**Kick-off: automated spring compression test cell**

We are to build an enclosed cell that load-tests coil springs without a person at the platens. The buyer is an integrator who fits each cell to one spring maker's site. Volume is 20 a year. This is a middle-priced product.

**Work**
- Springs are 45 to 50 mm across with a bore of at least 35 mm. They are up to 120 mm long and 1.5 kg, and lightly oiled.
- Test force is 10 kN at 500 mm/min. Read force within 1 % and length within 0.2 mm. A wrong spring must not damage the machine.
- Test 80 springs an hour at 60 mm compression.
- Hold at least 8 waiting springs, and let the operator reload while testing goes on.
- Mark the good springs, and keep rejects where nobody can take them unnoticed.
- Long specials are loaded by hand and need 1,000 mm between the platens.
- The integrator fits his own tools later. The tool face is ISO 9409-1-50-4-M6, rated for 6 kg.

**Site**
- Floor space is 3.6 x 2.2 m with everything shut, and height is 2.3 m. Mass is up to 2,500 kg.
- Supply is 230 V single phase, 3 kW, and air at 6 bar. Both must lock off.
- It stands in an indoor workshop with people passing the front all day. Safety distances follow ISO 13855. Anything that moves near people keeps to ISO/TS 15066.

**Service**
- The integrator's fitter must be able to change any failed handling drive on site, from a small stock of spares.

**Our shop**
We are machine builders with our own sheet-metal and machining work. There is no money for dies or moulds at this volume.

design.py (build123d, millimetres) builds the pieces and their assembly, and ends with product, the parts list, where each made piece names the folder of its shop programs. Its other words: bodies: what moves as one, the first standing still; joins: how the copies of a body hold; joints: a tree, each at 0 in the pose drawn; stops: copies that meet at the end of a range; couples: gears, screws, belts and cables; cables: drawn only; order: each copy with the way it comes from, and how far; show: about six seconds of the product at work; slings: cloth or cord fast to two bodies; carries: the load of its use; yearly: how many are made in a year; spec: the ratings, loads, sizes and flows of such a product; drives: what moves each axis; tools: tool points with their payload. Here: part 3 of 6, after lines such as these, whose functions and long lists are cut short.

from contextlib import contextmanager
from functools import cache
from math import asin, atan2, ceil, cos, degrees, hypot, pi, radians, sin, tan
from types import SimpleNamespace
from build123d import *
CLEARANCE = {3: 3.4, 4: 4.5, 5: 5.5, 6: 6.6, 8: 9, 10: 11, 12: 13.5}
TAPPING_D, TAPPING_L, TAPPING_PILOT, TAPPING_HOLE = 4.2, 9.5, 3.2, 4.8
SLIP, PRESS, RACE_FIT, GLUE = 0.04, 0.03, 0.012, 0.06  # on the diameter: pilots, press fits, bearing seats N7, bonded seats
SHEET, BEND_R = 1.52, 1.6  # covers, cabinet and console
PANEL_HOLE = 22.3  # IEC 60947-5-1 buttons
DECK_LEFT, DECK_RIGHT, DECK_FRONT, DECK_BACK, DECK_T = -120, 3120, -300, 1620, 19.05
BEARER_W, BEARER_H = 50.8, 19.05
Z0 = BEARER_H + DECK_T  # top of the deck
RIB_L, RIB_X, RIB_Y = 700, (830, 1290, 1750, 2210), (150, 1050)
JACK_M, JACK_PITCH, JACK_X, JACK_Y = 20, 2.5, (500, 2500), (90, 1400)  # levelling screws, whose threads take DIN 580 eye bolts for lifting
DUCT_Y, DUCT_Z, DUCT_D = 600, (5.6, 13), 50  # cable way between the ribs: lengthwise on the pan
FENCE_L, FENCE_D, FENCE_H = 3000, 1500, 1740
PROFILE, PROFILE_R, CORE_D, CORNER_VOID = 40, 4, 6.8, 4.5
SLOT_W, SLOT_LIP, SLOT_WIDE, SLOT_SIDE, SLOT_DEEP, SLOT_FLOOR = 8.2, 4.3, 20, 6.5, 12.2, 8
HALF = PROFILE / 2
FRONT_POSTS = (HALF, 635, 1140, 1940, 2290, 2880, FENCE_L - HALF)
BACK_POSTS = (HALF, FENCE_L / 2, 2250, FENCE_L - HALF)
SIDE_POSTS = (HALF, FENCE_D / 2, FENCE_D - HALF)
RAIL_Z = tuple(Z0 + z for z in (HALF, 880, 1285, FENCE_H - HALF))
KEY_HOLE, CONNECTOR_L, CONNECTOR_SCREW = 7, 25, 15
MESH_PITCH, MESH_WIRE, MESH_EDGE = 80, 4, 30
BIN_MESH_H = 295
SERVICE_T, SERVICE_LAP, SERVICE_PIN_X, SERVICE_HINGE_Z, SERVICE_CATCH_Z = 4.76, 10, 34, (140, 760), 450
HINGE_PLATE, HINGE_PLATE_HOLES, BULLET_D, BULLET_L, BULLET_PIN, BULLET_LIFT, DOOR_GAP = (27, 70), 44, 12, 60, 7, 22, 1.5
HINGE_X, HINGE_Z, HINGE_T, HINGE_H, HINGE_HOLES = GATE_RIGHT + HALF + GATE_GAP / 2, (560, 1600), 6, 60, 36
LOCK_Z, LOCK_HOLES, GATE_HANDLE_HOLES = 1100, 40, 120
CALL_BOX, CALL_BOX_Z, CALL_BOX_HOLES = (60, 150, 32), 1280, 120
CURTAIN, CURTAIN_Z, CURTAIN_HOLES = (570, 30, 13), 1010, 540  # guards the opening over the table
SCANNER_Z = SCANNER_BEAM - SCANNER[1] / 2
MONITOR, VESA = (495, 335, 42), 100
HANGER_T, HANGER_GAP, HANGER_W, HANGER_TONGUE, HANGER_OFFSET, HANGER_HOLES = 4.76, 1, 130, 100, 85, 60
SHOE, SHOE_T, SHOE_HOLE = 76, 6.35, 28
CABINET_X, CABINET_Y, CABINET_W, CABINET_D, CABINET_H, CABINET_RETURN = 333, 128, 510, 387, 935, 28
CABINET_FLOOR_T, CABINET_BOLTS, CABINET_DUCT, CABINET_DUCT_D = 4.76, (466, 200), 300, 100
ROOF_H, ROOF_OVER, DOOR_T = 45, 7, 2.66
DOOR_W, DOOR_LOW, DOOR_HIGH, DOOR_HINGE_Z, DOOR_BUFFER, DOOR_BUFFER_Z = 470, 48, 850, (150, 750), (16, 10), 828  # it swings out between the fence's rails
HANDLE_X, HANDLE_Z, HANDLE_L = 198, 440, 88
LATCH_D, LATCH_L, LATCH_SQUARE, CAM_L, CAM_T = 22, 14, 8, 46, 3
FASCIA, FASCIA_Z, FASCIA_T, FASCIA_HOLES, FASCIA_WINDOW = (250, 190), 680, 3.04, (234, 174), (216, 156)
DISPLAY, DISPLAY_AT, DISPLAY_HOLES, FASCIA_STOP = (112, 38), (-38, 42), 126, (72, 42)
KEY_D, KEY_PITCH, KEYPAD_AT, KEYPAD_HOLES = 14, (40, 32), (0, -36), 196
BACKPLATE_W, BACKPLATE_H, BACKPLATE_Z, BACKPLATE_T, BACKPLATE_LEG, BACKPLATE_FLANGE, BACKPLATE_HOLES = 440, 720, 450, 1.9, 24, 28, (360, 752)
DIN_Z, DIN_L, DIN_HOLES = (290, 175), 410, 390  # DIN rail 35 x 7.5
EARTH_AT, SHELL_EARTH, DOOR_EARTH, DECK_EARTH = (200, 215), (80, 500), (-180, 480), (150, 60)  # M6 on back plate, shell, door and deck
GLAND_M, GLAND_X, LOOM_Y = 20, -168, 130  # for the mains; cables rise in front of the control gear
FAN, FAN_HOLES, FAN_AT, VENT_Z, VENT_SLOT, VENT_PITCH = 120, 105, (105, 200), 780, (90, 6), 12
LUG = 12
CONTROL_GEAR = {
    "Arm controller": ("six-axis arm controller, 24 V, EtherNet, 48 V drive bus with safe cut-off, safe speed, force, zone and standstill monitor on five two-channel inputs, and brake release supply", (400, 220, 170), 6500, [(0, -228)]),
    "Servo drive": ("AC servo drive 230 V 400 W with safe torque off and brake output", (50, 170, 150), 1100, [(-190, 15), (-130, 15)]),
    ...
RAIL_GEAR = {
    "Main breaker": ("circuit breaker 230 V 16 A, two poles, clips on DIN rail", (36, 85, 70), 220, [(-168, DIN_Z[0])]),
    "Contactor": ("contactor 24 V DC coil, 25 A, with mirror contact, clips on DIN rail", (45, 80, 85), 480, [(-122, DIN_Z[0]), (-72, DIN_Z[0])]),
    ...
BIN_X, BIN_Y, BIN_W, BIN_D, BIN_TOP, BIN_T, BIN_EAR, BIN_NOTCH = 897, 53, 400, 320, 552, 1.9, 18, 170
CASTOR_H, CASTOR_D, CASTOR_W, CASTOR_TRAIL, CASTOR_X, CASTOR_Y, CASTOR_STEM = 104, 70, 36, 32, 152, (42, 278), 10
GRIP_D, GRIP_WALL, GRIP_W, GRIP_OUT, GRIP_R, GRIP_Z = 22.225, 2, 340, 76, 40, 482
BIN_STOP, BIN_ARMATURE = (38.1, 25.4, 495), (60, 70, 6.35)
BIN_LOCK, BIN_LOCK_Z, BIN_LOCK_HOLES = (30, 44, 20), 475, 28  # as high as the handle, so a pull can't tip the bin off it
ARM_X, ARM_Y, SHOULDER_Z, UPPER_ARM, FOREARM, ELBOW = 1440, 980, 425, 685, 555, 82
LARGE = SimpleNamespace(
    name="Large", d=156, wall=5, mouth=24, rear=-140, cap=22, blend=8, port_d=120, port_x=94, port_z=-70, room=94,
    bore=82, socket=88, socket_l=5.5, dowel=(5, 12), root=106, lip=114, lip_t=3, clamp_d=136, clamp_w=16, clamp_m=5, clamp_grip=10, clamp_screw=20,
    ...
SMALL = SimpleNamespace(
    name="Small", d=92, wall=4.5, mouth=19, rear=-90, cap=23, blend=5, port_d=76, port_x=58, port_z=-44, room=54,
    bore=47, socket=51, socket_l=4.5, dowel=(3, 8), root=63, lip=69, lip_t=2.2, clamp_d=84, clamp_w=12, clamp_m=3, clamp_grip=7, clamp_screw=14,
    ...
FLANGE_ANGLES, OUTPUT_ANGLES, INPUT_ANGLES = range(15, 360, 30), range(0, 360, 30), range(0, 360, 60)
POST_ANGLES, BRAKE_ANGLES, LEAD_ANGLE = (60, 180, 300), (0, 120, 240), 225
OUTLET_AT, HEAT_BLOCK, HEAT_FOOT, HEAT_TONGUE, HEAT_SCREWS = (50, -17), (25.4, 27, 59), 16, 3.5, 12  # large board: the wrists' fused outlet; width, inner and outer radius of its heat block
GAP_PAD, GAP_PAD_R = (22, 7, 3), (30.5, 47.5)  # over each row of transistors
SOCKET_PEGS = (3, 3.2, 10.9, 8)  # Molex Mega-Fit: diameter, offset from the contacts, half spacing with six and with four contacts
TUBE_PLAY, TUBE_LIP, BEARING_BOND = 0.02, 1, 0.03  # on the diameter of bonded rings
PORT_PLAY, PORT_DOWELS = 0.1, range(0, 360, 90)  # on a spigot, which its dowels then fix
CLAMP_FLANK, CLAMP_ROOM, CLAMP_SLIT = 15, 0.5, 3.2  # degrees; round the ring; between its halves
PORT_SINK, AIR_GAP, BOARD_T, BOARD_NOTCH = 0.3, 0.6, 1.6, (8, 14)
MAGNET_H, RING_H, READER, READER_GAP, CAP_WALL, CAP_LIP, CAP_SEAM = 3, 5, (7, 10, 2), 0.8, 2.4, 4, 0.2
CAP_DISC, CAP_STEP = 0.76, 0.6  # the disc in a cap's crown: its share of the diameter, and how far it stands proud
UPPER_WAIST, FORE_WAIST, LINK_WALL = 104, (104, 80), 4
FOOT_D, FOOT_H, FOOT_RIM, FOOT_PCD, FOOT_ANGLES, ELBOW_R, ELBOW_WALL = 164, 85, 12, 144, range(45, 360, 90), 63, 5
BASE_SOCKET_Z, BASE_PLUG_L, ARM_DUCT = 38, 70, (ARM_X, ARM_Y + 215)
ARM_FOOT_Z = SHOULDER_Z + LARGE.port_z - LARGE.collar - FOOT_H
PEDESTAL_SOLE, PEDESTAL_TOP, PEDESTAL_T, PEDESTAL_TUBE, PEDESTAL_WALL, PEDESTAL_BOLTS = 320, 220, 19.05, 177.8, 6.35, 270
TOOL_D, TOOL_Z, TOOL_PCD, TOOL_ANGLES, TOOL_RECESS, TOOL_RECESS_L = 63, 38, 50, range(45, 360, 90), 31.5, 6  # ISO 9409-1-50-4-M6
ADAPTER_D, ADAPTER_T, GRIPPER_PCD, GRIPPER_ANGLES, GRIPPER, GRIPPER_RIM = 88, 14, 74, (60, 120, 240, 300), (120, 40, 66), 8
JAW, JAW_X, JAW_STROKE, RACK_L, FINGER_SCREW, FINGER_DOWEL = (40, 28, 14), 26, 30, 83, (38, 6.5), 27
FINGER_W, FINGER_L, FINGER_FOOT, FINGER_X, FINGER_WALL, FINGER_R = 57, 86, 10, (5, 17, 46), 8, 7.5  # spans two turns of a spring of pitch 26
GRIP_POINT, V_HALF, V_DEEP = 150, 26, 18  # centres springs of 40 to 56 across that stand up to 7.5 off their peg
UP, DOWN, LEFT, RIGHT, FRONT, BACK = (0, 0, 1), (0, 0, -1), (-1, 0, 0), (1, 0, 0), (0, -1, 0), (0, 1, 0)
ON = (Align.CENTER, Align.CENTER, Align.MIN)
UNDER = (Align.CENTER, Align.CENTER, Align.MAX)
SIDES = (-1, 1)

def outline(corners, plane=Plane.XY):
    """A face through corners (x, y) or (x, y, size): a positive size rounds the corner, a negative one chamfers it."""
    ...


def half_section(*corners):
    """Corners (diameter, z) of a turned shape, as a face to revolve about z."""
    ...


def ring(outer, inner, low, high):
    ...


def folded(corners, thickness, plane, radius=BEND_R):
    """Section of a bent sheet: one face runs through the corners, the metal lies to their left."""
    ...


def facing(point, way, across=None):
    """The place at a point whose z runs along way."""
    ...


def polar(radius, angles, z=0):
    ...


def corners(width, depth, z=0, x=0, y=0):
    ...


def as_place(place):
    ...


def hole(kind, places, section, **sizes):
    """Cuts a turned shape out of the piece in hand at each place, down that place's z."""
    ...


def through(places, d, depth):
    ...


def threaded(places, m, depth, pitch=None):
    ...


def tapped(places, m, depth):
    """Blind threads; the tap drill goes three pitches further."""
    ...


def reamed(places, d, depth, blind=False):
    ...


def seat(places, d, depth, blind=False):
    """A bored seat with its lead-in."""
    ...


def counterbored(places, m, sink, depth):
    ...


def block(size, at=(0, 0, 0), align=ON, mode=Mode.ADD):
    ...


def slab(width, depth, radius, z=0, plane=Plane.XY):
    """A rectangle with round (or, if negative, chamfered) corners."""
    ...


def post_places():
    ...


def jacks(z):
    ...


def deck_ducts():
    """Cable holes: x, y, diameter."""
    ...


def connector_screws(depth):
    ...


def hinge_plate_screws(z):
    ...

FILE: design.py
# ======== Cabinet

def backplate_screws(y, way):
    return [facing((x, y, z), way) for x, z, _ in corners(*BACKPLATE_HOLES, 0, 0, BACKPLATE_Z)]


def cabinet_wall(z):
    """The right wall's outside at the fan's depth."""
    return facing((CABINET_W / 2, FAN_AT[0], z), RIGHT, BACK)


def earth_studs():
    """In the shell's left wall and in the door, from their outside inward."""
    return facing((-CABINET_W / 2, *SHELL_EARTH), RIGHT, BACK), facing((DOOR_EARTH[0], -DOOR_T, DOOR_EARTH[1]), BACK, LEFT)


def make_cabinet_shell():
    w = CABINET_W / 2
    with BuildPart() as shell:
        extrude(folded([(w - CABINET_RETURN, 0), (w, 0), (w, CABINET_D), (-w, CABINET_D), (-w, 0), (CABINET_RETURN - w, 0)], SHEET, Plane.XY), CABINET_H - SHEET)
        with BuildSketch(*[Plane(cabinet_wall(z)) for z in (FAN_AT[1], VENT_Z)]):
            with GridLocations(0, VENT_PITCH, 1, 8):
                SlotOverall(*VENT_SLOT)
        extrude(amount=-SHEET, mode=Mode.SUBTRACT)
        through([cabinet_wall(FAN_AT[1]) * Pos(p) for p in corners(FAN_HOLES, FAN_HOLES)], TAPPING_HOLE, SHEET)
        through(backplate_screws(CABINET_D, BACK), 8.7, SHEET)
        through([earth_studs()[0] * Pos(0, 0, SHEET)], 6, SHEET)
    return shell.part


def make_cabinet_floor():
    with BuildPart() as floor:
        extrude(slab(CABINET_W - 2 * SHEET, CABINET_D - 2 * SHEET, 2), CABINET_FLOOR_T)
        through(corners(*CABINET_BOLTS, CABINET_FLOOR_T), CLEARANCE[8], CABINET_FLOOR_T)
        through([(0, CABINET_DUCT - CABINET_D / 2, CABINET_FLOOR_T)], CABINET_DUCT_D, CABINET_FLOOR_T)
        through([(DECK_EARTH[0], DECK_EARTH[1] - CABINET_D / 2, CABINET_FLOOR_T)], 60, CABINET_FLOOR_T)
        threaded([(GLAND_X, LOOM_Y - CABINET_D / 2, CABINET_FLOOR_T)], GLAND_M, CABINET_FLOOR_T, 1.5)
    return floor.part


def make_cable_gland():
    with BuildPart() as gland:
        revolve(half_section((0, -8), (GLAND_M, -8, -1), (GLAND_M, 0), (22, 0), (22, 26, 5), (0, 26)), Axis.Z)
        for z, height in ((0, 5), (10, 10)):
            with BuildSketch(Plane.XY.offset(z)):
                RegularPolygon(12, 6, major_radius=False)
            extrude(amount=height)
        Hole(5.1)
    return gland.part


def make_cabinet_roof():
    """A pan, open below; its top lies on z = 0. Its corners are drawn open and welded shut later"""
    w, d, bend = CABINET_W / 2 + ROOF_OVER, CABINET_D / 2 + ROOF_OVER, BEND_R + SHEET
    with BuildPart() as roof:
        extrude(folded([(w, -ROOF_H), (w, 0), (-w, 0), (-w, -ROOF_H)], SHEET, Plane.XZ), d - bend - 1, both=True)
        extrude(folded([(d, -ROOF_H), (d, 0), (-d, 0), (-d, -ROOF_H)], SHEET, Plane.YZ), w - bend - 1, both=True)
    return roof.part


def door_face(x, z):
    return facing((x, -DOOR_T, z), FRONT, RIGHT)


def door_outline(gap):
    return slab(DOOR_W + 2 * gap, DOOR_HIGH - DOOR_LOW + 2 * gap, 3 + gap, 0, Plane(door_face(0, (DOOR_LOW + DOOR_HIGH) / 2)))


def make_cabinet_front():
    """Frames the door, which shuts on the shell's returns."""
    height = CABINET_H - ROOF_H + 20
    with BuildPart() as front:
        extrude(slab(CABINET_W - 6, height, 3, 0, Plane(door_face(0, height / 2))), -DOOR_T)
        extrude(door_outline(DOOR_GAP), -DOOR_T, mode=Mode.SUBTRACT)
    return front.part


def make_cabinet_door():
    with BuildPart() as door:
        extrude(door_outline(0), -DOOR_T)
        extrude(slab(*FASCIA_WINDOW, 3, 0, Plane(door_face(0, FASCIA_Z))), -DOOR_T, mode=Mode.SUBTRACT)
        with BuildSketch(Plane(door_face(HANDLE_X, HANDLE_Z))):
            Circle(LATCH_D / 2 + 0.15)
            Rectangle(LATCH_D + 2, LATCH_D - 1.7, mode=Mode.INTERSECT)
        extrude(amount=-DOOR_T, mode=Mode.SUBTRACT)
        threaded([door_face(x, z) for x, z, _ in corners(*FASCIA_HOLES, 0, 0, FASCIA_Z)], 4, DOOR_T)
        through([door_face(*DOOR_EARTH)], 6, DOOR_T)
    return door.part


def make_door_buffer():
    with BuildPart() as buffer:
        Cylinder(DOOR_BUFFER[0] / 2, DOOR_BUFFER[1], align=UNDER)
    return buffer.part


def make_latch_body():
    """Its flange lies on the door, on z = 0; two flats keep it from turning."""
    with BuildPart() as body:
        revolve(half_section((12.1, -LATCH_L), (LATCH_D, -LATCH_L, -0.8), (LATCH_D, 0), (28, 0), (28, 4, -1), (12.1, 4)), Axis.Z)
        for k in SIDES:
            block((LATCH_D, 2, LATCH_L), (0, k * LATCH_D / 2, 0), UNDER, Mode.SUBTRACT)
    return body.part


def make_latch_cam():
    """Cranked forward, so that its tip bears behind the shell's return."""
    root, tip = -LATCH_L - 0.05, -DOOR_T - SHEET
    with BuildPart() as cam:
        extrude(folded([(CAM_L, tip), (26, tip), (17, root), (-9, root)], CAM_T, Plane.XZ, 1), 9, both=True)
        block((LATCH_SQUARE, LATCH_SQUARE, CAM_T), (0, 0, root), UNDER, Mode.SUBTRACT)
    return cam.part


def make_door_handle():
    """With its spindle, whose square takes the cam."""
    end = -LATCH_L - 0.05
    with BuildPart() as handle:
        revolve(half_section((0, end), (12, end), (12, 4.05), (14, 4.05), (14, 24), (0, 24)), Axis.Z)
        extrude(slab(14.5, HANDLE_L, 6, 22), 12)
        block((LATCH_SQUARE, LATCH_SQUARE, CAM_T - 0.2), (0, 0, end), UNDER)
        through([facing((0, 0, end - CAM_T + 0.2), DOWN)], 6, 12)
    return handle.part


def key_places(z):
    return [(KEYPAD_AT[0] + KEY_PITCH[0] * (i - 2), KEYPAD_AT[1] + k * KEY_PITCH[1] / 2, z) for i in range(5) for k in SIDES]


def fascia_screws(z):
    return [(x + k * apart / 2, y, z) for (x, y), apart in ((DISPLAY_AT, DISPLAY_HOLES), (KEYPAD_AT, KEYPAD_HOLES)) for k in SIDES]


def make_fascia():
    with BuildPart() as plate:
        extrude(slab(*FASCIA, 4), FASCIA_T)
        block((*DISPLAY, FASCIA_T), (*DISPLAY_AT, 0), mode=Mode.SUBTRACT)
        through(key_places(FASCIA_T), KEY_D + 1, FASCIA_T)
        through([(*FASCIA_STOP, FASCIA_T)], PANEL_HOLE, FASCIA_T)
        through(corners(*FASCIA_HOLES, FASCIA_T), CLEARANCE[4], FASCIA_T)
        through(fascia_screws(FASCIA_T), CLEARANCE[3], FASCIA_T)
    return plate.part


def make_force_display():
    with BuildPart() as display:
        block((DISPLAY_HOLES + 10, DISPLAY[1] + 14, 24), (*DISPLAY_AT, 0), UNDER)
        block((DISPLAY[0] - 1, DISPLAY[1] - 1, FASCIA_T), (*DISPLAY_AT, 0))
        through(fascia_screws(0)[:2], 3, 7)
    return display.part


def make_keypad():
    with BuildPart() as keypad:
        block((KEYPAD_HOLES + 10, 2 * KEY_PITCH[1], 12), (*KEYPAD_AT, 0), UNDER)
        with Locations(*key_places(0)):
            Cylinder(KEY_D / 2, FASCIA_T + 3, align=ON)
        through(fascia_screws(0)[2:], 3, 7)
    return keypad.part


def lug_screws(size, z):
    """In the lugs of a unit, about its middle."""
    return [(0, k * (size[1] + LUG) / 2, z) for k in SIDES]


def make_back_plate():
    """A hat section; its face lies on z = 0, y up."""
    h, brim = BACKPLATE_H / 2, BACKPLATE_T - BACKPLATE_LEG
    lugs = [(x + dx, y + dy, 0) for _, size, _, places in CONTROL_GEAR.values() for x, y in places for dx, dy, _ in lug_screws(size, 0)]
    with BuildPart() as plate:
        extrude(folded([(h + BACKPLATE_FLANGE, brim), (h, brim), (h, 0), (-h, 0), (-h, brim), (-h - BACKPLATE_FLANGE, brim)], BACKPLATE_T, Plane.YZ, BACKPLATE_T), BACKPLATE_W / 2, both=True)
        through(lugs + [(k * DIN_HOLES / 2, y, 0) for k in SIDES for y in DIN_Z], TAPPING_PILOT, BACKPLATE_T)
        through([(*EARTH_AT, 0)] + corners(*BACKPLATE_HOLES, brim), CLEARANCE[6], BACKPLATE_T)
    return plate.part


def make_earth_lug():
    with BuildPart() as lug:
        revolve(ring(11, 6.4, 0, 0.8), Axis.Z)
        block((4.5, 14, 0.8), (0, 11, 0))
    return lug.part


def lugged(size):
    width, height, depth = size
    with BuildPart() as unit:
        extrude(slab(width, height, 2), depth)
        block((min(width - 4, 60), height + 2 * LUG, 2))
        through(lug_screws(size, 2), TAPPING_HOLE, 2)
    return unit.part


def make_control_gear(name):
    return lugged(CONTROL_GEAR[name][1])


def make_din_rail():
    """EN 60715 top hat, 35 x 7.5."""
    half = [(13.5, 0), (13.5, 6.5), (17.5, 6.5), (17.5, 7.5), (12.5, 7.5), (12.5, 1)]
    with BuildPart() as hat:
        extrude(outline(half + [(-y, z) for y, z in half[::-1]], Plane.YZ), DIN_L / 2, both=True)
        through([(k * DIN_HOLES / 2, 0, 1) for k in SIDES], TAPPING_HOLE, 1)
    return hat.part


def make_rail_gear(name):
    width, height, depth = RAIL_GEAR[name][1]
    claw = [(17.6, 0), (17.6, 4.5), (16.9, 6.1), (16.9, 6.5), (17.5, 6.5), (17.5, 7.5)]
    half = [(height / 2, 3), (height / 2, 0.65 * depth), (22.5, 0.65 * depth), (22.5, depth)]
    with BuildPart() as unit:
        extrude(outline(half + [(-y, z) for y, z in half[::-1]], Plane.YZ), width / 2, both=True)
        extrude(outline(claw + [(-y, z) for y, z in claw[::-1]], Plane.YZ), width, both=True, mode=Mode.SUBTRACT)
    return unit.part


def make_fan():
    with BuildPart() as fan:
        extrude(slab(FAN, FAN, 6), -25)
        revolve(ring(FAN - 5, 44, -25, 0), Axis.Z, mode=Mode.SUBTRACT)
        with Locations((0, 0, -25)):  # struts; the blades are left out
            for turn in (45, -45):
                Box(FAN, 6, 3, rotation=(0, 0, turn), align=ON)
        through(corners(FAN_HOLES, FAN_HOLES), TAPPING_PILOT, 25)
    return fan.part


# ======== Reject bin

def make_bin_side():
    """A wall with half of the floor."""
    w = BIN_W / 2
    with BuildPart() as side:
        extrude(folded([(0, CASTOR_H), (w, CASTOR_H), (w, BIN_TOP)], BIN_T, Plane.XZ.offset(-BIN_T), BIN_T), 2 * BIN_T - BIN_D, dir=FRONT)
        through([(CASTOR_X, y, CASTOR_H + BIN_T) for y in CASTOR_Y], CASTOR_STEM + 0.5, BIN_T)
    return side.part


def make_bin_end():
    half = [(BIN_NOTCH / 2, CASTOR_H, 6), (BIN_NOTCH / 2 + BIN_EAR, CASTOR_H - BIN_EAR, 6), (BIN_W / 2, CASTOR_H - BIN_EAR, 3), (BIN_W / 2, BIN_TOP, 2)]
    with BuildPart() as end:
        extrude(outline(half + [(-x, z, r) for x, z, r in half[::-1]], Plane.XZ), -BIN_T)
    return end.part


def make_bin_handle():
    """Its ends lie on y = 0."""
    with BuildPart() as handle:
        with BuildLine() as middle:
            FilletPolyline((-GRIP_W / 2, 0), (-GRIP_W / 2, -GRIP_OUT), (GRIP_W / 2, -GRIP_OUT), (GRIP_W / 2, 0), radius=GRIP_R)
        with BuildSketch(Plane.XZ), Locations((-GRIP_W / 2, 0)):
            Circle(GRIP_D / 2)
            Circle(GRIP_D / 2 - GRIP_WALL, mode=Mode.SUBTRACT)
        sweep(path=middle.wire())
    return handle.part


def bin_lock_screws(y):
    return [facing((0, y, BIN_LOCK_Z + k * BIN_LOCK_HOLES / 2), BACK) for k in SIDES]


def make_bin_stop():
    """A post behind the bin, on a shoe."""
    with BuildPart() as stop:
        block(BIN_STOP, (0, 0, SHOE_T))
        through(bin_lock_screws(BIN_STOP[1] / 2), CLEARANCE[4], BIN_STOP[1])
    return stop.part


def make_bin_armature():
    with BuildPart() as plate:
        extrude(slab(*BIN_ARMATURE[:2], 4), BIN_ARMATURE[2])
    return plate.part


def make_bin_lock():
    with BuildPart() as lock:
        extrude(slab(*BIN_LOCK[:2], 3, 0, Plane.XZ).moved(Pos(0, 0, BIN_LOCK_Z)), BIN_LOCK[2])
        through(bin_lock_screws(0), 4, 12)
    return lock.part


def make_castor_fork():
    """Stands on the floor under its stem; the wheel trails toward -y."""
    axle, crown = CASTOR_D / 2, CASTOR_D + 6
    side = [(-CASTOR_TRAIL - 11, axle - 11, 9), (-CASTOR_TRAIL + 12, axle - 11, 9), (20, crown), (20, crown + 3), (-30, crown + 3), (-CASTOR_TRAIL - 11, axle + 8)]
    with BuildPart() as fork:
        extrude(outline(side, Plane.YZ), CASTOR_W / 2 + 3.5, both=True)
        block((CASTOR_W + 0.4, 200, crown), mode=Mode.SUBTRACT)
        with Locations(facing((0, -CASTOR_TRAIL, axle), RIGHT)):
            Cylinder(4, CASTOR_W + 12)
        revolve(half_section((0, crown + 3), (40, crown + 3), (40, CASTOR_H - 8, -3), (22, CASTOR_H - 8), (22, CASTOR_H), (CASTOR_STEM, CASTOR_H), (CASTOR_STEM, CASTOR_H + 15, -1), (0, CASTOR_H + 15)), Axis.Z)
    return fork.part


def make_castor_wheel():
    with BuildPart() as wheel:
        revolve(half_section((8.1, -CASTOR_W / 2), (CASTOR_D, -CASTOR_W / 2, 5), (CASTOR_D, CASTOR_W / 2, 5), (8.1, CASTOR_W / 2)), Axis.Z)
    return wheel.part

# ======== Arm: two sizes of joint, each with the same pieces

def port(j):
    """The face of a housing's side port; its x runs along the joint."""
    return facing((j.port_x, 0, j.port_z), RIGHT, UP)


def port_dowels(j, z=0):
    return polar((j.socket + j.root) / 4, PORT_DOWELS, z)


def lip_height(j, diameter):
    """From a port's face to the flank of its lip."""
    return j.lip_t + (j.lip - diameter) / 2 * tan(radians(CLAMP_FLANK))


def groove_end(j):
    """From a port's face to the far wall of the clamp ring's groove."""
    return j.clamp_w / 2 + CLAMP_ROOM


def clamp_groove(j, z=0, way=1):
    """Corners of a port whose face lies on z and looks that way: from the groove's root over the lip to the face."""
    return [(d, z - way * back) for d, back in ((j.root, groove_end(j)), (j.root, lip_height(j, j.root)), (j.lip, j.lip_t), (j.lip, 0))]


def port_way(j, depth):
    """Corners of the cable way behind a socket, which narrows under the groove."""
    neck = groove_end(j) + 2
    return [(j.bore, 0), (j.bore, -neck), (j.room, -neck - (j.room - j.bore) / 2), (j.room, -depth), (0, -depth)]


def socket(j, face):
    """Seat for a spigot, with holes for its dowels and a lip for the clamp ring."""
    seat([face], j.socket, j.socket_l, blind=True)
    with Locations(face):
        add(Solid.revolve(half_section(*clamp_groove(j), (j.clamp_d, 0), (j.clamp_d, -groove_end(j))), 360, Axis.Z), mode=Mode.SUBTRACT)
    reamed([face * Pos(p) for p in port_dowels(j)], j.dowel[0] + 0.02, j.dowel[1] / 2 + 0.5, blind=True)

def spigot(j, z, way=1):
    """Corners of a spigot that stands on z: from the clamp ring's groove round to the mouth of its bore."""
    end = z + way * (j.socket_l - 0.5)
    return [*clamp_groove(j, z, way), (j.socket - PORT_PLAY, z), (j.socket - PORT_PLAY, end, -0.8), (j.bore, end)]


def spigot_dowels(j, z, way=1):
    reamed([facing(p, (0, 0, way)) for p in port_dowels(j, z)], j.dowel[0] - 0.02, j.dowel[1] / 2, blind=True)


def clamp_screw_x(j):
    return (j.lip + 2 * CLAMP_ROOM + j.clamp_d) / 4


def clamp_section(j):
    """Its V bears on both flanks, and clears the lips' rims and the grooves' roots."""
    inside, floor = j.root + 2 * CLAMP_ROOM, j.lip + 2 * CLAMP_ROOM
    half = [(floor, lip_height(j, floor)), (inside, lip_height(j, inside)), (inside, j.clamp_w / 2, -0.5), (j.clamp_d, j.clamp_w / 2, -1)]
    return half_section(*half, *[(d, -z, *edge) for d, z, *edge in half[::-1]])


def clamp_half(j):
    """Lies on +y. Its screw goes in at +x, and the other half's screw finds its thread at -x."""
    x, reach = clamp_screw_x(j), j.clamp_d / 3
    with BuildPart() as half:
        revolve(clamp_section(j), Axis.Z, 180)
        block((2 * j.clamp_d, CLAMP_SLIT, j.clamp_d), align=Align.CENTER, mode=Mode.SUBTRACT)
        counterbored([facing((x, reach, 0), BACK)], j.clamp_m, reach - j.clamp_grip, reach)
        tapped([facing((-x, CLAMP_SLIT / 2, 0), FRONT)], j.clamp_m, j.clamp_screw - j.clamp_grip)
    return half.part


def hub_screws(j, z, tool=False):
    """The tool flange leaves out the four that lie by its dowel and square to it."""
    return polar(j.out_pcd / 2, [angle for angle in OUTPUT_ANGLES if angle % 90 or not tool], z)


def rearward(points):
    return [facing(point, DOWN) for point in points]


def board_z(j):
    """The board's face toward the motor."""
    return j.back - j.post_l


def heat_screws(z):
    return [(k * HEAT_SCREWS / 2, HEAT_FOOT / 2 - HEAT_BLOCK[2], z) for k in SIDES]


def barrel(j):
    """Outside of a housing: barrel and side port, blended."""
    with BuildPart() as skin:
        with Locations((0, 0, j.rear)):
            Cylinder(j.d / 2, j.mouth - j.rear, rotation=(0, 0, 180), align=ON)
        with Locations(port(j)):
            Cylinder(j.port_d / 2, j.port_x, align=UNDER)
        fillet(skin.edges().filter_by(GeomType.BSPLINE), j.blend)
    return skin.part


def housing(j):
    inside, under = j.d - 2 * j.wall, -j.sleeve_t - j.ring
    with BuildPart() as shell:
        add(barrel(j))
        revolve(half_section((0, j.mouth), (j.flange + 1, j.mouth), (j.flange, j.mouth - 0.5), (j.flange, -j.sleeve_t), (j.sleeve_d + 1, -j.sleeve_t), (j.sleeve_d + 0.4, -j.sleeve_t - 0.3), (j.sleeve_d + 0.4, under),
                             (inside, under, 2.5), (inside, j.rear + CAP_LIP + 1), (j.flange, j.rear + CAP_LIP + 1), (j.flange, j.rear), (0, j.rear)), Axis.Z, mode=Mode.SUBTRACT)
        hole("cored", [port(j)], port_way(j, j.port_x), d=j.room)
        socket(j, port(j))
        threaded(polar(j.pcd / 2, FLANGE_ANGLES, -j.sleeve_t), j.m, j.ring)
    return shell.part


def reducer_case(j):
    """Carries the circular spline and the outer race of the crossed roller bearing."""
    with BuildPart() as case:
        revolve(half_section((j.quill + 0.2, -j.depth), (j.body, -j.depth, -0.5), (j.body, 0), (j.flange - SLIP, 0), (j.flange - SLIP, j.flange_t), (j.out_d + 0.1, j.flange_t), (j.out_d + 0.1, 5 - j.depth),
                             (j.quill + 0.2, 5 - j.depth)), Axis.Z)
        through(polar(j.pcd / 2, FLANGE_ANGLES, j.flange_t), CLEARANCE[j.m], j.flange_t)
    return case.part


def reducer_output(j):
    with BuildPart() as output:
        revolve(half_section((j.quill + 0.1, 5.05 - j.depth), (j.out_d, 5.05 - j.depth), (j.out_d, j.out, -0.5), (j.hollow, j.out), (j.hollow, j.out - 5), (j.quill + 0.1, j.out - 5)), Axis.Z)
        through(hub_screws(j, j.out), j.m, 2.5 * j.m)
    return output.part


def wave_generator(j):
    with BuildPart() as quill:
        revolve(half_section((j.hollow, j.in_z), (j.in_d, j.in_z), (j.in_d, -j.depth - 0.05), (j.quill, -j.depth - 0.05), (j.quill, j.out - 5.05), (j.hollow, j.out - 5.05)), Axis.Z)
        through(rearward(polar(j.in_pcd / 2, INPUT_ANGLES, j.in_z)), j.in_m, -j.in_z - j.depth)
    return quill.part


def motor_sleeve(j):
    """Centres on the reducer and seats the stator, the rear bearing and the brake."""
    shoulder, (_, race, width) = j.stack_z - j.stack, j.bearing
    wall, clear = shoulder - j.winding - 1, j.stator - 2 * j.rim + 1
    pilot, floor = max(j.body + SLIP, j.stator + GLUE), j.bearing_z - width - 0.3  # the reducer alone places the shaft: the bearing slides in, and is bonded where it comes to lie
    step = [(j.stator + GLUE, -j.depth - 0.5, -0.5), (pilot, -j.depth - 0.5)] if j.body > j.stator else []
    with BuildPart() as sleeve:
        revolve(half_section((pilot, 0, -0.5), (j.flange - SLIP, 0), (j.flange - SLIP, -j.sleeve_t, -0.5), (j.sleeve_d, -j.sleeve_t), (j.sleeve_d, j.back, -0.5), (race - 4, j.back), (race - 4, floor),
                             (race + BEARING_BOND, floor), (race + BEARING_BOND, wall, -0.4), (clear, wall), (clear, shoulder), (j.stator + GLUE, shoulder), *step), Axis.Z)
        through(polar(j.pcd / 2, FLANGE_ANGLES), CLEARANCE[j.m], j.sleeve_t)
        threaded(rearward(polar(j.brake_pcd / 2, BRAKE_ANGLES, j.back)), 3, wall - j.back)
        tapped(rearward(polar(j.post_r, POST_ANGLES, j.back)), 3, 6)
        if j is LARGE:
            tapped(rearward(heat_screws(j.back)), 3, 7)
        through(rearward(polar(j.lead_r, [LEAD_ANGLE], j.back)), j.lead_hole + 0.5, wall - j.back)
    return sleeve.part


def stator(j):
    depth = (j.stator - j.stator_bore) / 2 - j.rim - 1.5
    with BuildPart() as wound:
        revolve(ring(j.stator, j.stator_bore, j.stack_z - j.stack, j.stack_z), Axis.Z)
        with Locations((0, 0, j.stack_z - j.stack / 2)), PolarLocations(j.stator_bore / 2 + 1 + depth / 2, j.slots):  # coils
            Box(depth, 0.8 * pi * j.stator_bore / j.slots, j.stack + 2 * j.winding)
    return wound.part


def rotor(j):
    with BuildPart() as magnets:
        revolve(ring(j.stator_bore - 2 * AIR_GAP, j.rotor_bore, j.stack_z - j.stack, j.stack_z), Axis.Z)
    return magnets.part


def rotor_shaft(j):
    """Its front end seats the cable tube's bearing."""
    face, journal, tail, end = j.stack_z - j.stack, j.bearing[0] + 0.01, j.bearing[0] - 1, board_z(j) + READER[2] + READER_GAP
    race, floor = j.tube_bearing[1], j.in_z - j.tube_bearing[2]
    with BuildPart() as shaft:
        revolve(half_section((j.shaft_bore, floor - 0.5), (race - 3, floor - 0.5), (race - 3, floor), (race - RACE_FIT, floor), (race - RACE_FIT, j.in_z, -0.3), (j.in_d + SLIP, j.in_z),
                             (j.in_d + SLIP, j.in_z + 2.5, -0.3), (j.cup, j.in_z + 2.5), (j.cup, j.stack_z), (j.rotor_bore - GLUE, j.stack_z), (j.rotor_bore - GLUE, face, -0.5),
                             (journal + 2.5, face), (journal + 2.5, j.bearing_z), (journal, j.bearing_z), (journal, j.back - 0.3), (tail, j.back - 1.3), (tail, end, -0.3), (j.shaft_bore, end)), Axis.Z)
        through(polar(j.in_pcd / 2, INPUT_ANGLES, j.in_z), CLEARANCE[j.in_m], j.in_z - face)
    return shaft.part


def brake_body(j):
    """Coil, springs and both friction faces; it hangs from z = 0."""
    hub, disc = j.bearing[0] + 5, j.brake_pcd - 6
    with BuildPart() as body:
        revolve(half_section((hub, 0), (j.brake_d, 0), (j.brake_d, -j.brake_h, -0.5), (hub, -j.brake_h), (hub, -5.1), (disc + 1, -5.1), (disc + 1, -1.9), (hub, -1.9)), Axis.Z)
        through(polar(j.brake_pcd / 2, BRAKE_ANGLES), CLEARANCE[3], j.brake_h)
    return body.part


def brake_disc(j):
    bore, hub, disc = j.bearing[0] - 1 - PRESS, j.bearing[0] + 4, j.brake_pcd - 6
    with BuildPart() as lining:
        revolve(half_section((bore, -1), (hub, -1), (hub, -2), (disc, -2), (disc, -5), (hub, -5), (hub, -10), (bore, -10)), Axis.Z)
    return lining.part


def motor_encoder_ring(j):
    with BuildPart() as magnet:
        revolve(ring(j.ring_d, j.bearing[0] - 1 + GLUE, 0, MAGNET_H), Axis.Z)
    return magnet.part


def ring_screw(diameter):
    return facing((-diameter / 2, 0, RING_H / 2), LEFT)


def output_encoder_ring(j):
    """A set screw holds it on the cable tube, so the board beneath can be changed."""
    with BuildPart() as magnet:
        revolve(ring(j.ring_d, j.tube, 0, RING_H), Axis.Z)
        through([ring_screw(j.ring_d)], 3, j.ring_d / 2)
    return magnet.part


def make_encoder_reader():
    with BuildPart() as reader:
        Box(*READER, align=ON)
    return reader.part


def driver_board(j):
    """All sockets are on top, which faces the cap; one notch passes the bus cable, the other the leads of motor and brake."""
    with BuildPart() as board:
        Cylinder(j.board_d / 2, BOARD_T, align=ON)
        with BuildSketch():
            with Locations((j.board_d / 2, 0)):
                RectangleRounded(2 * BOARD_NOTCH[0], BOARD_NOTCH[1], 1)
            with PolarLocations(j.board_d / 2, 1, -LEAD_ANGLE):
                RectangleRounded(2 * j.lead_hole, j.lead_hole + 4, 1)
        extrude(amount=BOARD_T, mode=Mode.SUBTRACT)
        Hole(j.tube / 2 + 1)
        through(polar(j.post_r, POST_ANGLES, BOARD_T), 3.2, BOARD_T)
        if j is LARGE:
            peg, aside, motor, bus = SOCKET_PEGS
            with Locations(*[(k * motor, j.plug_r - aside) for k in SIDES], *[(j.bus_socket[0] + aside, i * j.bus_socket[1] + k * bus) for i in SIDES for k in SIDES]):
                Hole(peg / 2)
    return board.part


def make_heat_block():
    """Leads the large board's heat to the motor sleeve, on whose back it hangs from z = 0; its tongue passes over the brake."""
    width, inner, outer = HEAT_BLOCK
    high, foot = LARGE.post_l - GAP_PAD[2], outer - HEAT_FOOT
    with BuildPart() as bridge:
        extrude(outline([(-outer, 0), (-outer, -high), (-inner, -high), (-inner, HEAT_TONGUE - high), (-foot, HEAT_TONGUE - high), (-foot, 0)], Plane.YZ), width / 2, both=True)
        counterbored(rearward(heat_screws(-high)), 3, high - 14, high)
    return bridge.part


def make_gap_pad():
    with BuildPart() as pad:
        block(GAP_PAD)
    return pad.part


def tube_end(j):
    return board_z(j) - BOARD_T - READER[2] - READER_GAP - RING_H


def cable_tube(j):
    """Turns with the output and carries its encoder ring; pressed into the hub against a lip, it runs in a bearing in the rotor shaft."""
    outside, top = j.tube - TUBE_PLAY, j.collar - TUBE_LIP
    with BuildPart() as tube:
        revolve(half_section((j.tube_bore, tube_end(j)), (outside, tube_end(j), -0.3), (outside, top, -0.3), (j.tube_bore, top)), Axis.Z)
    return tube.part


def edge_bush(j):
    """Guards the cable where it leaves the tube, whose end lies on z = 0."""
    bore = j.tube_bore
    with BuildPart() as bush:
        revolve(half_section((bore - 1.4, -6), (bore, -6, -0.3), (bore, 0), (j.tube - 0.1, 0), (j.tube - 0.1, 1.2), (bore - 1.4, 1.2, 1)), Axis.Z)
    return bush.part


def joint_seal(j):
    """Drawn as fitted: free, its lip is 1.5 smaller and its seat 0.3 larger"""
    top, low = j.mouth, j.mouth - j.seal_h
    with BuildPart() as seal:
        revolve(half_section((j.flange, low, -0.4), (j.flange, top), (j.skirt + 1, top), (j.skirt + 1, low + 3), (j.skirt, low + 2), (j.skirt, low + 1.5), (j.skirt + 2, low + 0.5), (j.skirt + 3.5, top - 1.5),
                             (j.flange - 3, top - 1.5), (j.flange - 3, low)), Axis.Z)
    return seal.part


def hub_skirt(j, top):
    """Corners of a hub from the tube's lip and seat, over the reducer's output and past the seal, to the top of its skirt."""
    low, lip, fit = j.mouth - j.seal_h - 1, j.collar - TUBE_LIP, j.tube - TUBE_PLAY - PRESS
    return [(j.tube_bore + 0.2, j.collar), (j.tube_bore + 0.2, lip), (fit, lip), (fit, j.out, -0.3), (j.out_d + SLIP, j.out), (j.out_d + SLIP, low, -0.5), (j.skirt, low, -1), (j.skirt, top, -0.5)]


def hub(j):
    with BuildPart() as turned:
        revolve(half_section(*hub_skirt(j, j.collar - groove_end(j)), *spigot(j, j.collar), (j.bore, j.collar)), Axis.Z)
        through(hub_screws(j, j.collar), CLEARANCE[j.m], j.collar - j.out)
        spigot_dowels(j, j.collar)
    return turned.part


def cap_seat(j):
    """Height in the cap at which its bosses meet the upper standoffs."""
    return j.rear - board_z(j) + BOARD_T + j.post_l


def cap(j):
    """The housing ends on z = 0."""
    lip, crown, rim = j.flange - 0.6, 0.45 * j.cap, j.cap - CAP_STEP
    with BuildPart() as dome:
        revolve(half_section((0, j.cap), (CAP_DISC * j.d, j.cap), (CAP_DISC * j.d, rim), (j.d, rim, crown - CAP_STEP), (j.d, CAP_SEAM), (lip, CAP_SEAM), (lip, -CAP_LIP, -0.6), (lip - 4, -CAP_LIP), (lip - 4, 2),
                             (j.d - 2 * CAP_WALL, 7), (j.d - 2 * CAP_WALL, j.cap - CAP_WALL, crown - CAP_WALL), (0, j.cap - CAP_WALL)), Axis.Z)
        with Locations(*polar(j.post_r, POST_ANGLES, cap_seat(j))):
            Cylinder(5.5, j.cap - cap_seat(j) - 1, align=ON)
        counterbored(polar(j.post_r, POST_ANGLES, j.cap), 3, j.cap - cap_seat(j) - 3, j.cap - cap_seat(j))
    return dome.part


def make_large_housing():
    return housing(LARGE)


def make_small_housing():
    return housing(SMALL)


def make_large_motor_sleeve():
    return motor_sleeve(LARGE)


def make_small_motor_sleeve():
    return motor_sleeve(SMALL)


def make_large_rotor_shaft():
    return rotor_shaft(LARGE)


def make_small_rotor_shaft():
    return rotor_shaft(SMALL)


def make_large_driver_board():
    return driver_board(LARGE)


def make_small_driver_board():
    return driver_board(SMALL)


def make_large_cable_tube():
    return cable_tube(LARGE)


def make_small_cable_tube():
    return cable_tube(SMALL)


def make_large_hub():
    return hub(LARGE)


def make_small_hub():
    return hub(SMALL)


def make_large_clamp_half():
    return clamp_half(LARGE)


def make_small_clamp_half():
    return clamp_half(SMALL)


def make_large_cap():
    return cap(LARGE)


def make_small_cap():
    return cap(SMALL)


def link_walls(first, second, length, waist):
    """Outer and inner face of a hollow link, which swells from its waist to a side port at each end."""
    swell = [(first.port_d, 20, 150), (waist[0], 0.25 * length, 300), (waist[1], 0.75 * length, 300), (second.port_d, length - 20, 150)]
    return swell, [(first.bore, 6), *[(d - 2 * LINK_WALL, z, r if r > 150 else 3) for d, z, r in swell], (second.bore, length - 6)]


UPPER_LINK = (LARGE, LARGE, UPPER_ARM - 2 * LARGE.port_x, (UPPER_WAIST, UPPER_WAIST))
FORE_LINK = (LARGE, SMALL, FOREARM - ELBOW - SMALL.port_x, FORE_WAIST)


def link(first, second, length, waist):
    outside, inside = link_walls(first, second, length, waist)
    with BuildPart() as casting:
        revolve(half_section(*spigot(first, 0, -1)[::-1], (first.port_d, groove_end(first)), *outside, (second.port_d, length - groove_end(second)), *spigot(second, length), *inside[::-1]), Axis.Z)
        spigot_dowels(first, 0, -1)
        spigot_dowels(second, length)
    return casting.part


def make_upper_arm():
    return link(*UPPER_LINK)


def make_forearm():
    return link(*FORE_LINK)


def elbow_ports():
    return facing((0, 0, ELBOW), UP, RIGHT), facing((ELBOW, 0, 0), RIGHT, UP)


def elbow_bend(diameter, ends):
    """A round bar bent about the corner at the origin, from +z to +x, with straight ends that run through their own corners."""
    with BuildPart() as bend:
        revolve(Plane.XY.offset(ELBOW_R) * Face(Wire.make_circle(diameter / 2)), Axis((ELBOW_R, 0, ELBOW_R), FRONT), 90)
        with Locations(*elbow_ports()):
            add(Solid.revolve(half_section((0, 0), *ends), 360, Axis.Z))
        if diameter > ends[-2][0]:
            fillet(bend.edges().filter_by(GeomType.CIRCLE).filter_by(lambda edge: abs(edge.radius - diameter / 2) < 0.01), 2.5)
    return bend.part


def elbow_walls():
    """The elbow's outside and its hollow."""
    outside, straight = LARGE.port_d, ELBOW - ELBOW_R
    return elbow_bend(outside, [(outside, 0), (outside, -straight), (0, -straight)]), elbow_bend(outside - 2 * ELBOW_WALL, port_way(LARGE, straight))


def make_elbow():
    outside, hollow = elbow_walls()
    with BuildPart() as knuckle:
        add(outside)
        add(hollow, mode=Mode.SUBTRACT)
        for face in elbow_ports():
            socket(LARGE, face)
    return knuckle.part


def base_socket():
    """The spot face on the back of the foot."""
    return facing((0, LARGE.port_d / 2 - 2, BASE_SOCKET_Z), BACK, RIGHT)


def make_arm_foot():
    j = LARGE
    with BuildPart() as foot:
        revolve(half_section(*[(d, FOOT_H + z) for d, z in port_way(j, FOOT_H)[:-1]], (FOOT_D, 0, -0.5), (FOOT_D, FOOT_RIM, -1), (j.port_d, FOOT_RIM, 3), (j.port_d, FOOT_H)), Axis.Z)
        socket(j, Pos(0, 0, FOOT_H))
        through(polar(FOOT_PCD / 2, FOOT_ANGLES, FOOT_RIM), CLEARANCE[8], FOOT_RIM)
        reamed(polar(FOOT_PCD / 2, (0, 180), FOOT_RIM), 6.03, FOOT_RIM)
        hole("spot", [base_socket() * Pos(0, 0, 2)], [(28, 0), (28, -2), (0, -2)], d=28, depth=2)
        threaded([base_socket()], GLAND_M, 13, 1.5)
    return foot.part


def make_base_socket():
    with BuildPart() as receptacle:
        revolve(half_section((14, -9), (GLAND_M, -9, -1), (GLAND_M, 0), (23, 0), (23, 22, -1), (18, 22), (18, 10), (14, 10)), Axis.Z)
        with BuildSketch():
            RegularPolygon(12, 6, major_radius=False)
            Circle(GLAND_M / 2, mode=Mode.SUBTRACT)
        extrude(amount=6)
    return receptacle.part


def make_base_plug():
    with BuildPart() as plug:
        revolve(half_section((8, 22), (23, 22), (23, 11), (27, 11, -1), (27, 34, -1), (24, 34), (24, 56), (16, BASE_PLUG_L), (8, BASE_PLUG_L)), Axis.Z)
    return plug.part


def make_pedestal_sole():
    with BuildPart() as sole:
        extrude(slab(PEDESTAL_SOLE, PEDESTAL_SOLE, 15), PEDESTAL_T)
        Hole(DUCT_D / 2)
        through(corners(PEDESTAL_BOLTS, PEDESTAL_BOLTS, PEDESTAL_T), CLEARANCE[12], PEDESTAL_T)
    return sole.part


def make_pedestal_tube():
    with BuildPart() as tube:
        revolve(ring(PEDESTAL_TUBE, PEDESTAL_TUBE - 2 * PEDESTAL_WALL, 0, ARM_FOOT_Z - Z0 - 2 * PEDESTAL_T), Axis.Z)
    return tube.part


def make_pedestal_top():
    with BuildPart() as top:
        extrude(slab(PEDESTAL_TOP, PEDESTAL_TOP, 15), -PEDESTAL_T)
        Hole(DUCT_D / 2)
        threaded(polar(FOOT_PCD / 2, FOOT_ANGLES), 8, PEDESTAL_T)
        reamed(polar(FOOT_PCD / 2, (0, 180)), 5.98, PEDESTAL_T)
    return top.part


def make_tool_flange():
    """ISO 9409-1-50-4-M6."""
    j, floor = SMALL, TOOL_Z - TOOL_RECESS_L
    with BuildPart() as flange:
        revolve(half_section(*hub_skirt(j, j.collar), (TOOL_D, j.collar), (TOOL_D, TOOL_Z, -0.5), (TOOL_RECESS, TOOL_Z, -0.5), (TOOL_RECESS, floor), (j.tube + 2, floor, -0.5), (j.tube + 2, j.collar)), Axis.Z)
        counterbored(hub_screws(j, TOOL_Z, True), j.m, TOOL_Z - j.collar, TOOL_Z - j.out)
        tapped(polar(TOOL_PCD / 2, TOOL_ANGLES, TOOL_Z), 6, 10)
        reamed([(TOOL_PCD / 2, 0, TOOL_Z)], 5.98, 9, blind=True)
    return flange.part


def make_gripper_adapter():
    with BuildPart() as adapter:
        revolve(half_section((14, 1 - TOOL_RECESS_L), (TOOL_RECESS - SLIP, 1 - TOOL_RECESS_L, -0.5), (TOOL_RECESS - SLIP, 0), (ADAPTER_D, 0, -1), (ADAPTER_D, ADAPTER_T, -0.5), (14, ADAPTER_T)), Axis.Z)
        counterbored(polar(TOOL_PCD / 2, TOOL_ANGLES, ADAPTER_T), 6, 6.5, ADAPTER_T)
        reamed([(TOOL_PCD / 2, 0, ADAPTER_T)], 6.03, ADAPTER_T)
        threaded(polar(GRIPPER_PCD / 2, GRIPPER_ANGLES, ADAPTER_T), 5, ADAPTER_T)
        reamed(polar(GRIPPER_PCD / 2, (0, 180), ADAPTER_T), 4.98, 8, blind=True)
    return adapter.part


def make_gripper_body():
    with BuildPart() as body:
        Cylinder(ADAPTER_D / 2, GRIPPER_RIM, align=ON)
        extrude(slab(*GRIPPER[:2], 6, GRIPPER_RIM), GRIPPER[2] - GRIPPER_RIM)
        block((RACK_L + JAW_STROKE, 12.1, 4), (0, 0, GRIPPER[2]), UNDER, Mode.SUBTRACT)
        block((RACK_L + JAW_STROKE, 20.1, 5.1), (0, 0, GRIPPER[2] - 4), UNDER, Mode.SUBTRACT)
        through(polar(GRIPPER_PCD / 2, GRIPPER_ANGLES, GRIPPER_RIM), CLEARANCE[5], GRIPPER_RIM)
        through(rearward(polar(GRIPPER_PCD / 2, (0, 180))), 5.02, 9)
        through([facing((0, 0, 0), DOWN)], 14, 14)  # socket for the bus cable
    return body.part


def finger_screws(z):
    return [(FINGER_SCREW[0], k * FINGER_SCREW[1], z) for k in SIDES]


def finger_dowels(z):
    return [(FINGER_DOWEL, k * FINGER_SCREW[1], z) for k in SIDES]


def make_gripper_jaw():
    """With its rack, which runs in the body's T-slot; drawn closed."""
    with BuildPart() as jaw:
        block(JAW, (JAW_X, 0, 0))
        block((20, 5.8, 4.05), ((RACK_L - JAW_STROKE) / 2 - 10, 3.1, -4.05))
        block((RACK_L, 9.8, 5), (-JAW_STROKE / 2, 5.1, -9.05))
        through(finger_screws(JAW[2]), 5, 11)
        through(finger_dowels(JAW[2]), 5.02, 9)
    return jaw.part


def make_finger():
    face, root, heel = FINGER_X
    middle, back = GRIP_POINT - ADAPTER_T - GRIPPER[2] - JAW[2], face + V_DEEP + FINGER_WALL
    side = [(face, 0), (heel, 0), (heel, FINGER_FOOT, -1), (root, FINGER_FOOT, FINGER_R), (root, middle - V_HALF, FINGER_R), (back, middle - 5), (back, middle + 5), (face + FINGER_WALL, FINGER_L),
            (face, FINGER_L, -1), (face, middle + V_HALF), (face + V_DEEP, middle, FINGER_R), (face, middle - V_HALF)]
    with BuildPart() as finger:
        extrude(outline(side, Plane.XZ), FINGER_W / 2, both=True)
        through(rearward(finger_screws(0)), CLEARANCE[5], FINGER_FOOT)
        reamed(rearward(finger_dowels(0)), 4.98, FINGER_FOOT)
    return finger.part

# ======== Where every copy stands, what it moves with, what holds it and when it goes in
# Screws and nuts of the arm, the load frames and the stations get medium threadlocker.
# The deck is welded upside down, turned, levelled on its four screws and shimmed; all else is put on it from above.

PLACES, BODIES, JOINS, ORDER = {}, {"cell": []}, [], []
JOINTS, STOPS, COUPLES, DRIVES, SLINGS, CABLES = [], [], [], [], [], []
HERE = Location()


def xyz(vector):
    return [round(value, 4) for value in Vector(vector)]


def copies(piece, shape):
    return [place * shape for place in PLACES[piece]]


def join(how, pieces, *others):
    JOINS.extend([piece, other, how] for piece in pieces for other in others)


class Site:
    """A place of work: its coordinates, the body that new copies move with, and the steps that they are listed in."""

    def __init__(self, steps, place=HERE, body="cell"):
        self.steps, self.place, self.body = steps, place, body

    def at(self, place=HERE, body=None):
        return Site(self.steps, self.place * place, body or self.body)

    def point(self, *at):
        return xyz((self.place * Pos(*at)).position)

    def way(self, way):
        return xyz((self.place * Pos(way)).position - self.place.position)

    def copy(self, piece, place=HERE):
        PLACES.setdefault(piece, []).append(self.place * as_place(place))
        name = f"{piece}-{len(PLACES[piece])}"
        BODIES.setdefault(self.body, []).append(name)
        return name

    def put(self, names, way=UP, travel=60):
        self.steps.append({"put": list(names), "from": self.way(way), "travel": travel})
        return names

    def thread_in(self, names, *moves):
        """A way in of several straight moves, from the place outward."""
        self.steps.append({"put": names, "path": [self.way(move) for move in moves]})

    def fit(self, piece, places=(HERE,), way=UP, travel=60):
        return self.put([self.copy(piece, place) for place in places], way, travel)

    def screw(self, piece, places, travel=None):
        """Each goes in along its own axis; without a travel, its name ends in its length."""
        ways = {}
        for place in map(as_place, places):
            ways.setdefault(tuple(xyz(Plane(place).z_dir)), []).append(place)
        return [name for way, group in ways.items() for name in self.fit(piece, group, way, travel or float(piece.split("x")[-1]) + 2)]

    @contextmanager
    def aside(self, name, way=UP, travel=60, moves=()):
        """What is built in the block is a group, which then goes in as one."""
        steps = []
        yield Site(steps, self.place, self.body)
        self.steps.append({"group": name, "steps": steps})
        if moves:
            self.thread_in(["@" + name], *moves)
        else:
            self.put(["@" + name], way, travel)

    def joint(self, name, kind, way, at=(0, 0, 0), **words):
        """The body of that name moves on this site's body."""
        JOINTS.append({"name": name, "type": kind, "on": self.body, "moves": name, "at": self.point(*at), "axis": self.way(way), **words})
        return self.at(body=name)

    def run(self, *points):
        """Points of a cable on this site's body."""
        return [[self.body, self.point(*point)] for point in points]


def cable(diameter, *runs, finish="black rubber"):
    """A cable through the runs' corners, each rounded to four diameters where there is room."""
    points = [(body, Vector(*at)) for run in runs for body, at in run]
    legs = [b - a for (_, a), (_, b) in zip(points, points[1:])]
    way = []
    for (body, at), before, after in zip(points, legs[:1] + legs, legs + legs[-1:]):
        back = min(4 * diameter * tan(radians(before.get_angle(after)) / 2), 0.48 * before.length, 0.48 * after.length)
        way += [[body, xyz(at + leg.normalized() * k * back), xyz(leg.normalized())] for k, leg in ((-1, before), (1, after))[back < 0.1:]]
    CABLES.append({"d": diameter, "finish": finish, "through": way})


TAPPING_SCREW = f"Tapping screw {TAPPING_D}x{TAPPING_L}"


def slot_nuts(site, faces, way, travel):
    """Nuts behind the points of a profile's face; x of each runs along the slot."""
    for face in faces:
        site.fit("Slot nut", [face * Pos(0, 0, -SLOT_LIP)], way, travel)


# -------- Deck and fence

def build_deck(site):
    deck = site.fit("Deck", [(0, 0, BEARER_H)])
    middle, across = (DECK_FRONT + DECK_BACK) / 2, Rot(0, 0, 90)
    bearers = site.fit("Long bearer", [((DECK_LEFT + DECK_RIGHT) / 2, y, 0) for y in (DECK_FRONT + BEARER_W / 2, DECK_BACK - BEARER_W / 2)], DOWN)
    bearers += site.fit("End bearer", [Pos(x, middle) * across for x in (DECK_LEFT + BEARER_W / 2, DECK_RIGHT - BEARER_W / 2)], DOWN)
    ribs = site.fit("Deck rib", [Pos(x, y) * across for x in RIB_X for y in RIB_Y], DOWN)
    join("weld", bearers + ribs + site.fit("Foot pad", [(x, y, 0) for x, y in post_places()], DOWN), *deck)
    for x, y, diameter in deck_ducts():
        join("press", site.fit(f"Duct bush {diameter}", [facing((x, y, BEARER_H), DOWN)], DOWN, 25), *deck)
    join("weld", site.fit("Deck pan", way=DOWN), *bearers)
    site.screw(f"Set screw M{JACK_M}x35", jacks(Z0))
    for k, hatch in enumerate(site.fit("Deck hatch", [((a + b) / 2, DUCT_Y, BEARER_H) for a, b in zip(RIB_X, RIB_X[1:])])):
        join("rests", [hatch], *ribs[2 * k:2 * k + 4])


FIRST_BAYS = (0, 6, 9, 11)  # of the four walls
PANED = (3, 5, *range(FIRST_BAYS[1], 13))  # the bays beside the gate, and those of the back and the sides


def bays():
    """Each bay's place, its rails by level, the span of its posts, and the levels that carry mesh."""
    front = (["Cabinet rail"] * 4, [None] + ["Bin rail"] * 3, [None, None, "Console rail", "Lintel rail"], ["Latch rail"] * 4, [None] * 4, ["Stub rail"] * 4)
    found = [(Pos((a + b) / 2, HALF), rails, b - a, meshed) for a, b, rails, meshed in zip(FRONT_POSTS, FRONT_POSTS[1:], front, ((1, 2), (1, 2), (), (0, 1, 2), (), ()))]
    found += [(Pos((a + b) / 2, FENCE_D - HALF), [name] * 4, b - a, (0, 1, 2)) for a, b, name in zip(BACK_POSTS, BACK_POSTS[1:], ("Long rail", "Back rail", "Side rail"))]
    return found + [(Pos(x, (a + b) / 2) * Rot(0, 0, 90), ["Side rail"] * 4, b - a, (0, 1, 2)) for x in (HALF, FENCE_L - HALF) for a, b in zip(SIDE_POSTS, SIDE_POSTS[1:])]


def outer_face(place):
    """The outer face of a bay: x runs along it, y up."""
    way = -1 if place.position.X == FENCE_L - HALF or place.position.Y < PROFILE else 1
    return facing((0, way * HALF, 0), (0, way, 0), (-way, 0, 0))


def hang_rail(site, piece, place, span, drop, closed=False, nuts=()):
    """The heads of its end screws slide down the posts' slots. Where the last rail closes the key's hole, a corner connector serves."""
    with site.at(place).aside(f"{piece} {len(PLACES.get(piece, ())) + 1}", UP, drop) as bench:
        bench.fit(piece)
        slot_nuts(bench, sorted(nuts, key=lambda nut: nut.position.X), RIGHT, span)
        bench.screw("Button screw M8x20", [facing((k * (span / 2 - HALF + SLOT_LIP), 0, 0), (k, 0, 0)) for k in SIDES[closed:]])
        if closed:
            corner = bench.at(Rot(180 * (place.position.Z > RAIL_Z[2]), 0, 0) * Pos(HALF - span / 2, 0, HALF))
            corner.fit("Corner connector", way=LEFT, travel=CONNECTOR_L + 5)
            corner.screw("Set screw M6x8", connector_screws(SLOT_DEEP - 8), 15)


def mesh_copy(site, place, span, low, high):
    return site.copy(f"Mesh {span - PROFILE:.0f} x {high - low - PROFILE:.0f}", place * Pos(0, 0, (low + high) / 2))


def hang_monitor(site, name, place, flipped):
    """The place is the middle of the hanger's tongue, on the rail's front top edge."""
    hanger = place * Pos(0, 0, HANGER_T) * Rot(0, 180, 0) if flipped else place
    back = facing((hanger * Pos(-HANGER_OFFSET, -HANGER_GAP - HANGER_T, -HALF - VESA / 2)).position, FRONT, RIGHT)
    with site.aside(name, FRONT) as bench:
        bench.put([bench.copy("Monitor case", back), bench.copy("Monitor screen", back)])
        bench.fit("Monitor hanger", [hanger], BACK)
        bench.screw("Button screw M4x12", [back * facing(p, DOWN) for p in corners(VESA, VESA, -HANGER_T)])
    site.screw("Button screw M6x16", [place * Pos(k * HANGER_HOLES / 2, HALF, HANGER_T) for k in SIDES])
    return site.at(back)


def hinge_screws(x, y):
    return [facing((x, y, z + k * HINGE_HOLES / 2), FRONT, UP) for z in HINGE_Z for k in SIDES]


def lock_screws(x, y):
    return [facing((x, y, LOCK_Z + k * LOCK_HOLES / 2), BACK, UP) for k in SIDES]


def call_box_screws(y):
    return [facing((x, y, CALL_BOX_Z + k * CALL_BOX_HOLES / 2), FRONT, UP) for x in FRONT_POSTS[2:4] for k in SIDES]


def curtain_places():
    return [facing((x - k * HALF, HALF, CURTAIN_Z), (-k, 0, 0), (0, 0, k)) for k, x in zip(SIDES, FRONT_POSTS[2:4])]


def curtain_screws(z):
    return [place * Pos(k * CURTAIN_HOLES / 2, 0, z) for place in curtain_places() for k in SIDES]


def scanner_places():
    """The first watches the floor before the fence, the second the floor behind the openings under table and gate."""
    return [facing((FRONT_POSTS[4], HALF + k * HALF, SCANNER_Z), (0, k, 0), (-k, 0, 0)) for k in SIDES]


def hang_bin_mesh(site):
    """Its edge flats stand on two slot nuts, which their set screws jam in the posts."""
    low = RAIL_Z[1] - HALF - BIN_MESH_H
    faces = [facing((x - k * HALF, HALF, low - 10), (-k, 0, 0), UP) for k, x in zip(SIDES, FRONT_POSTS[1:3])]
    slot_nuts(site, faces, UP, FENCE_H)
    site.screw("Set screw M6x8", [face * Pos(0, 0, 8 - SLOT_DEEP) for face in faces], 15)
    site.fit("Bin mesh", [(sum(FRONT_POSTS[1:3]) / 2, HALF, low)], UP, FENCE_H)


def bullet_hinge(fixed, moving, at):
    return fixed.put([fixed.copy("Bullet hinge lower half", at), moving.copy("Bullet hinge upper half", at)], FRONT, 20)


def build_service_panel(site):
    """The mesh before the cabinet is a fixed guard: a key slackens its catch."""
    middle, pin = (sum(FRONT_POSTS[:2]) / 2, 0, sum(RAIL_Z[:2]) / 2), (SERVICE_PIN_X, -SERVICE_T - BULLET_D / 2)
    plates = [facing((HALF, 0, Z0 + z), FRONT, RIGHT) for z in SERVICE_HINGE_Z]
    catch = facing((FRONT_POSTS[1], 0, Z0 + SERVICE_CATCH_Z), FRONT, RIGHT)
    slot_nuts(site, [plate * place for plate in plates for place in hinge_plate_screws(0)] + [catch * Rot(0, 0, 90)], UP, FENCE_H)
    to_edge = Vector(pin[0] - PROFILE_R, PROFILE_R - pin[1])  # swung right round, it meets the corner post's outer edge
    wide = round(180 + degrees(atan2(to_edge.Y, to_edge.X) + asin((BULLET_D / 2 - PROFILE_R) / to_edge.length)), 1)
    with site.aside("service panel", FRONT) as bench:
        panel = bench.joint("service panel", "hinge", DOWN, (*pin, Z0 + SERVICE_HINGE_Z[0]), range=[0, wide], after={"panel catch": 90}, holds_by="hand", lifts_off=True)
        rim = panel.fit("Service frame", [middle])
        join("weld", panel.fit("Mesh 575 x 820", [Pos(middle) * Pos(0, MESH_WIRE)], BACK), *rim)
        for plate, z in zip(plates, SERVICE_HINGE_Z):
            lower, upper = bullet_hinge(bench, panel, (*pin, Z0 + z))
            seat_plate = bench.fit("Hinge plate", [plate], BACK, 20)
            JOINS.extend([[upper, *rim, "weld"], [lower, *seat_plate, "weld"]])
    site.screw("Countersunk screw M6x16", [plate * place for plate in plates for place in hinge_plate_screws(SERVICE_T)])
    turn = site.at(catch).joint("panel catch", "hinge", UP)
    JOINTS[-1]["holds_by"] = turn.fit("Panel catch") + site.screw("Button screw M6x20", [catch * Pos(0, 0, SERVICE_T + 4)])
    STOPS.extend([{"joint": "service panel", "at": 0, "between": [*rim, "Post-1"]}, {"joint": "service panel", "at": wide, "between": [*rim, "Corner post-1"]}])
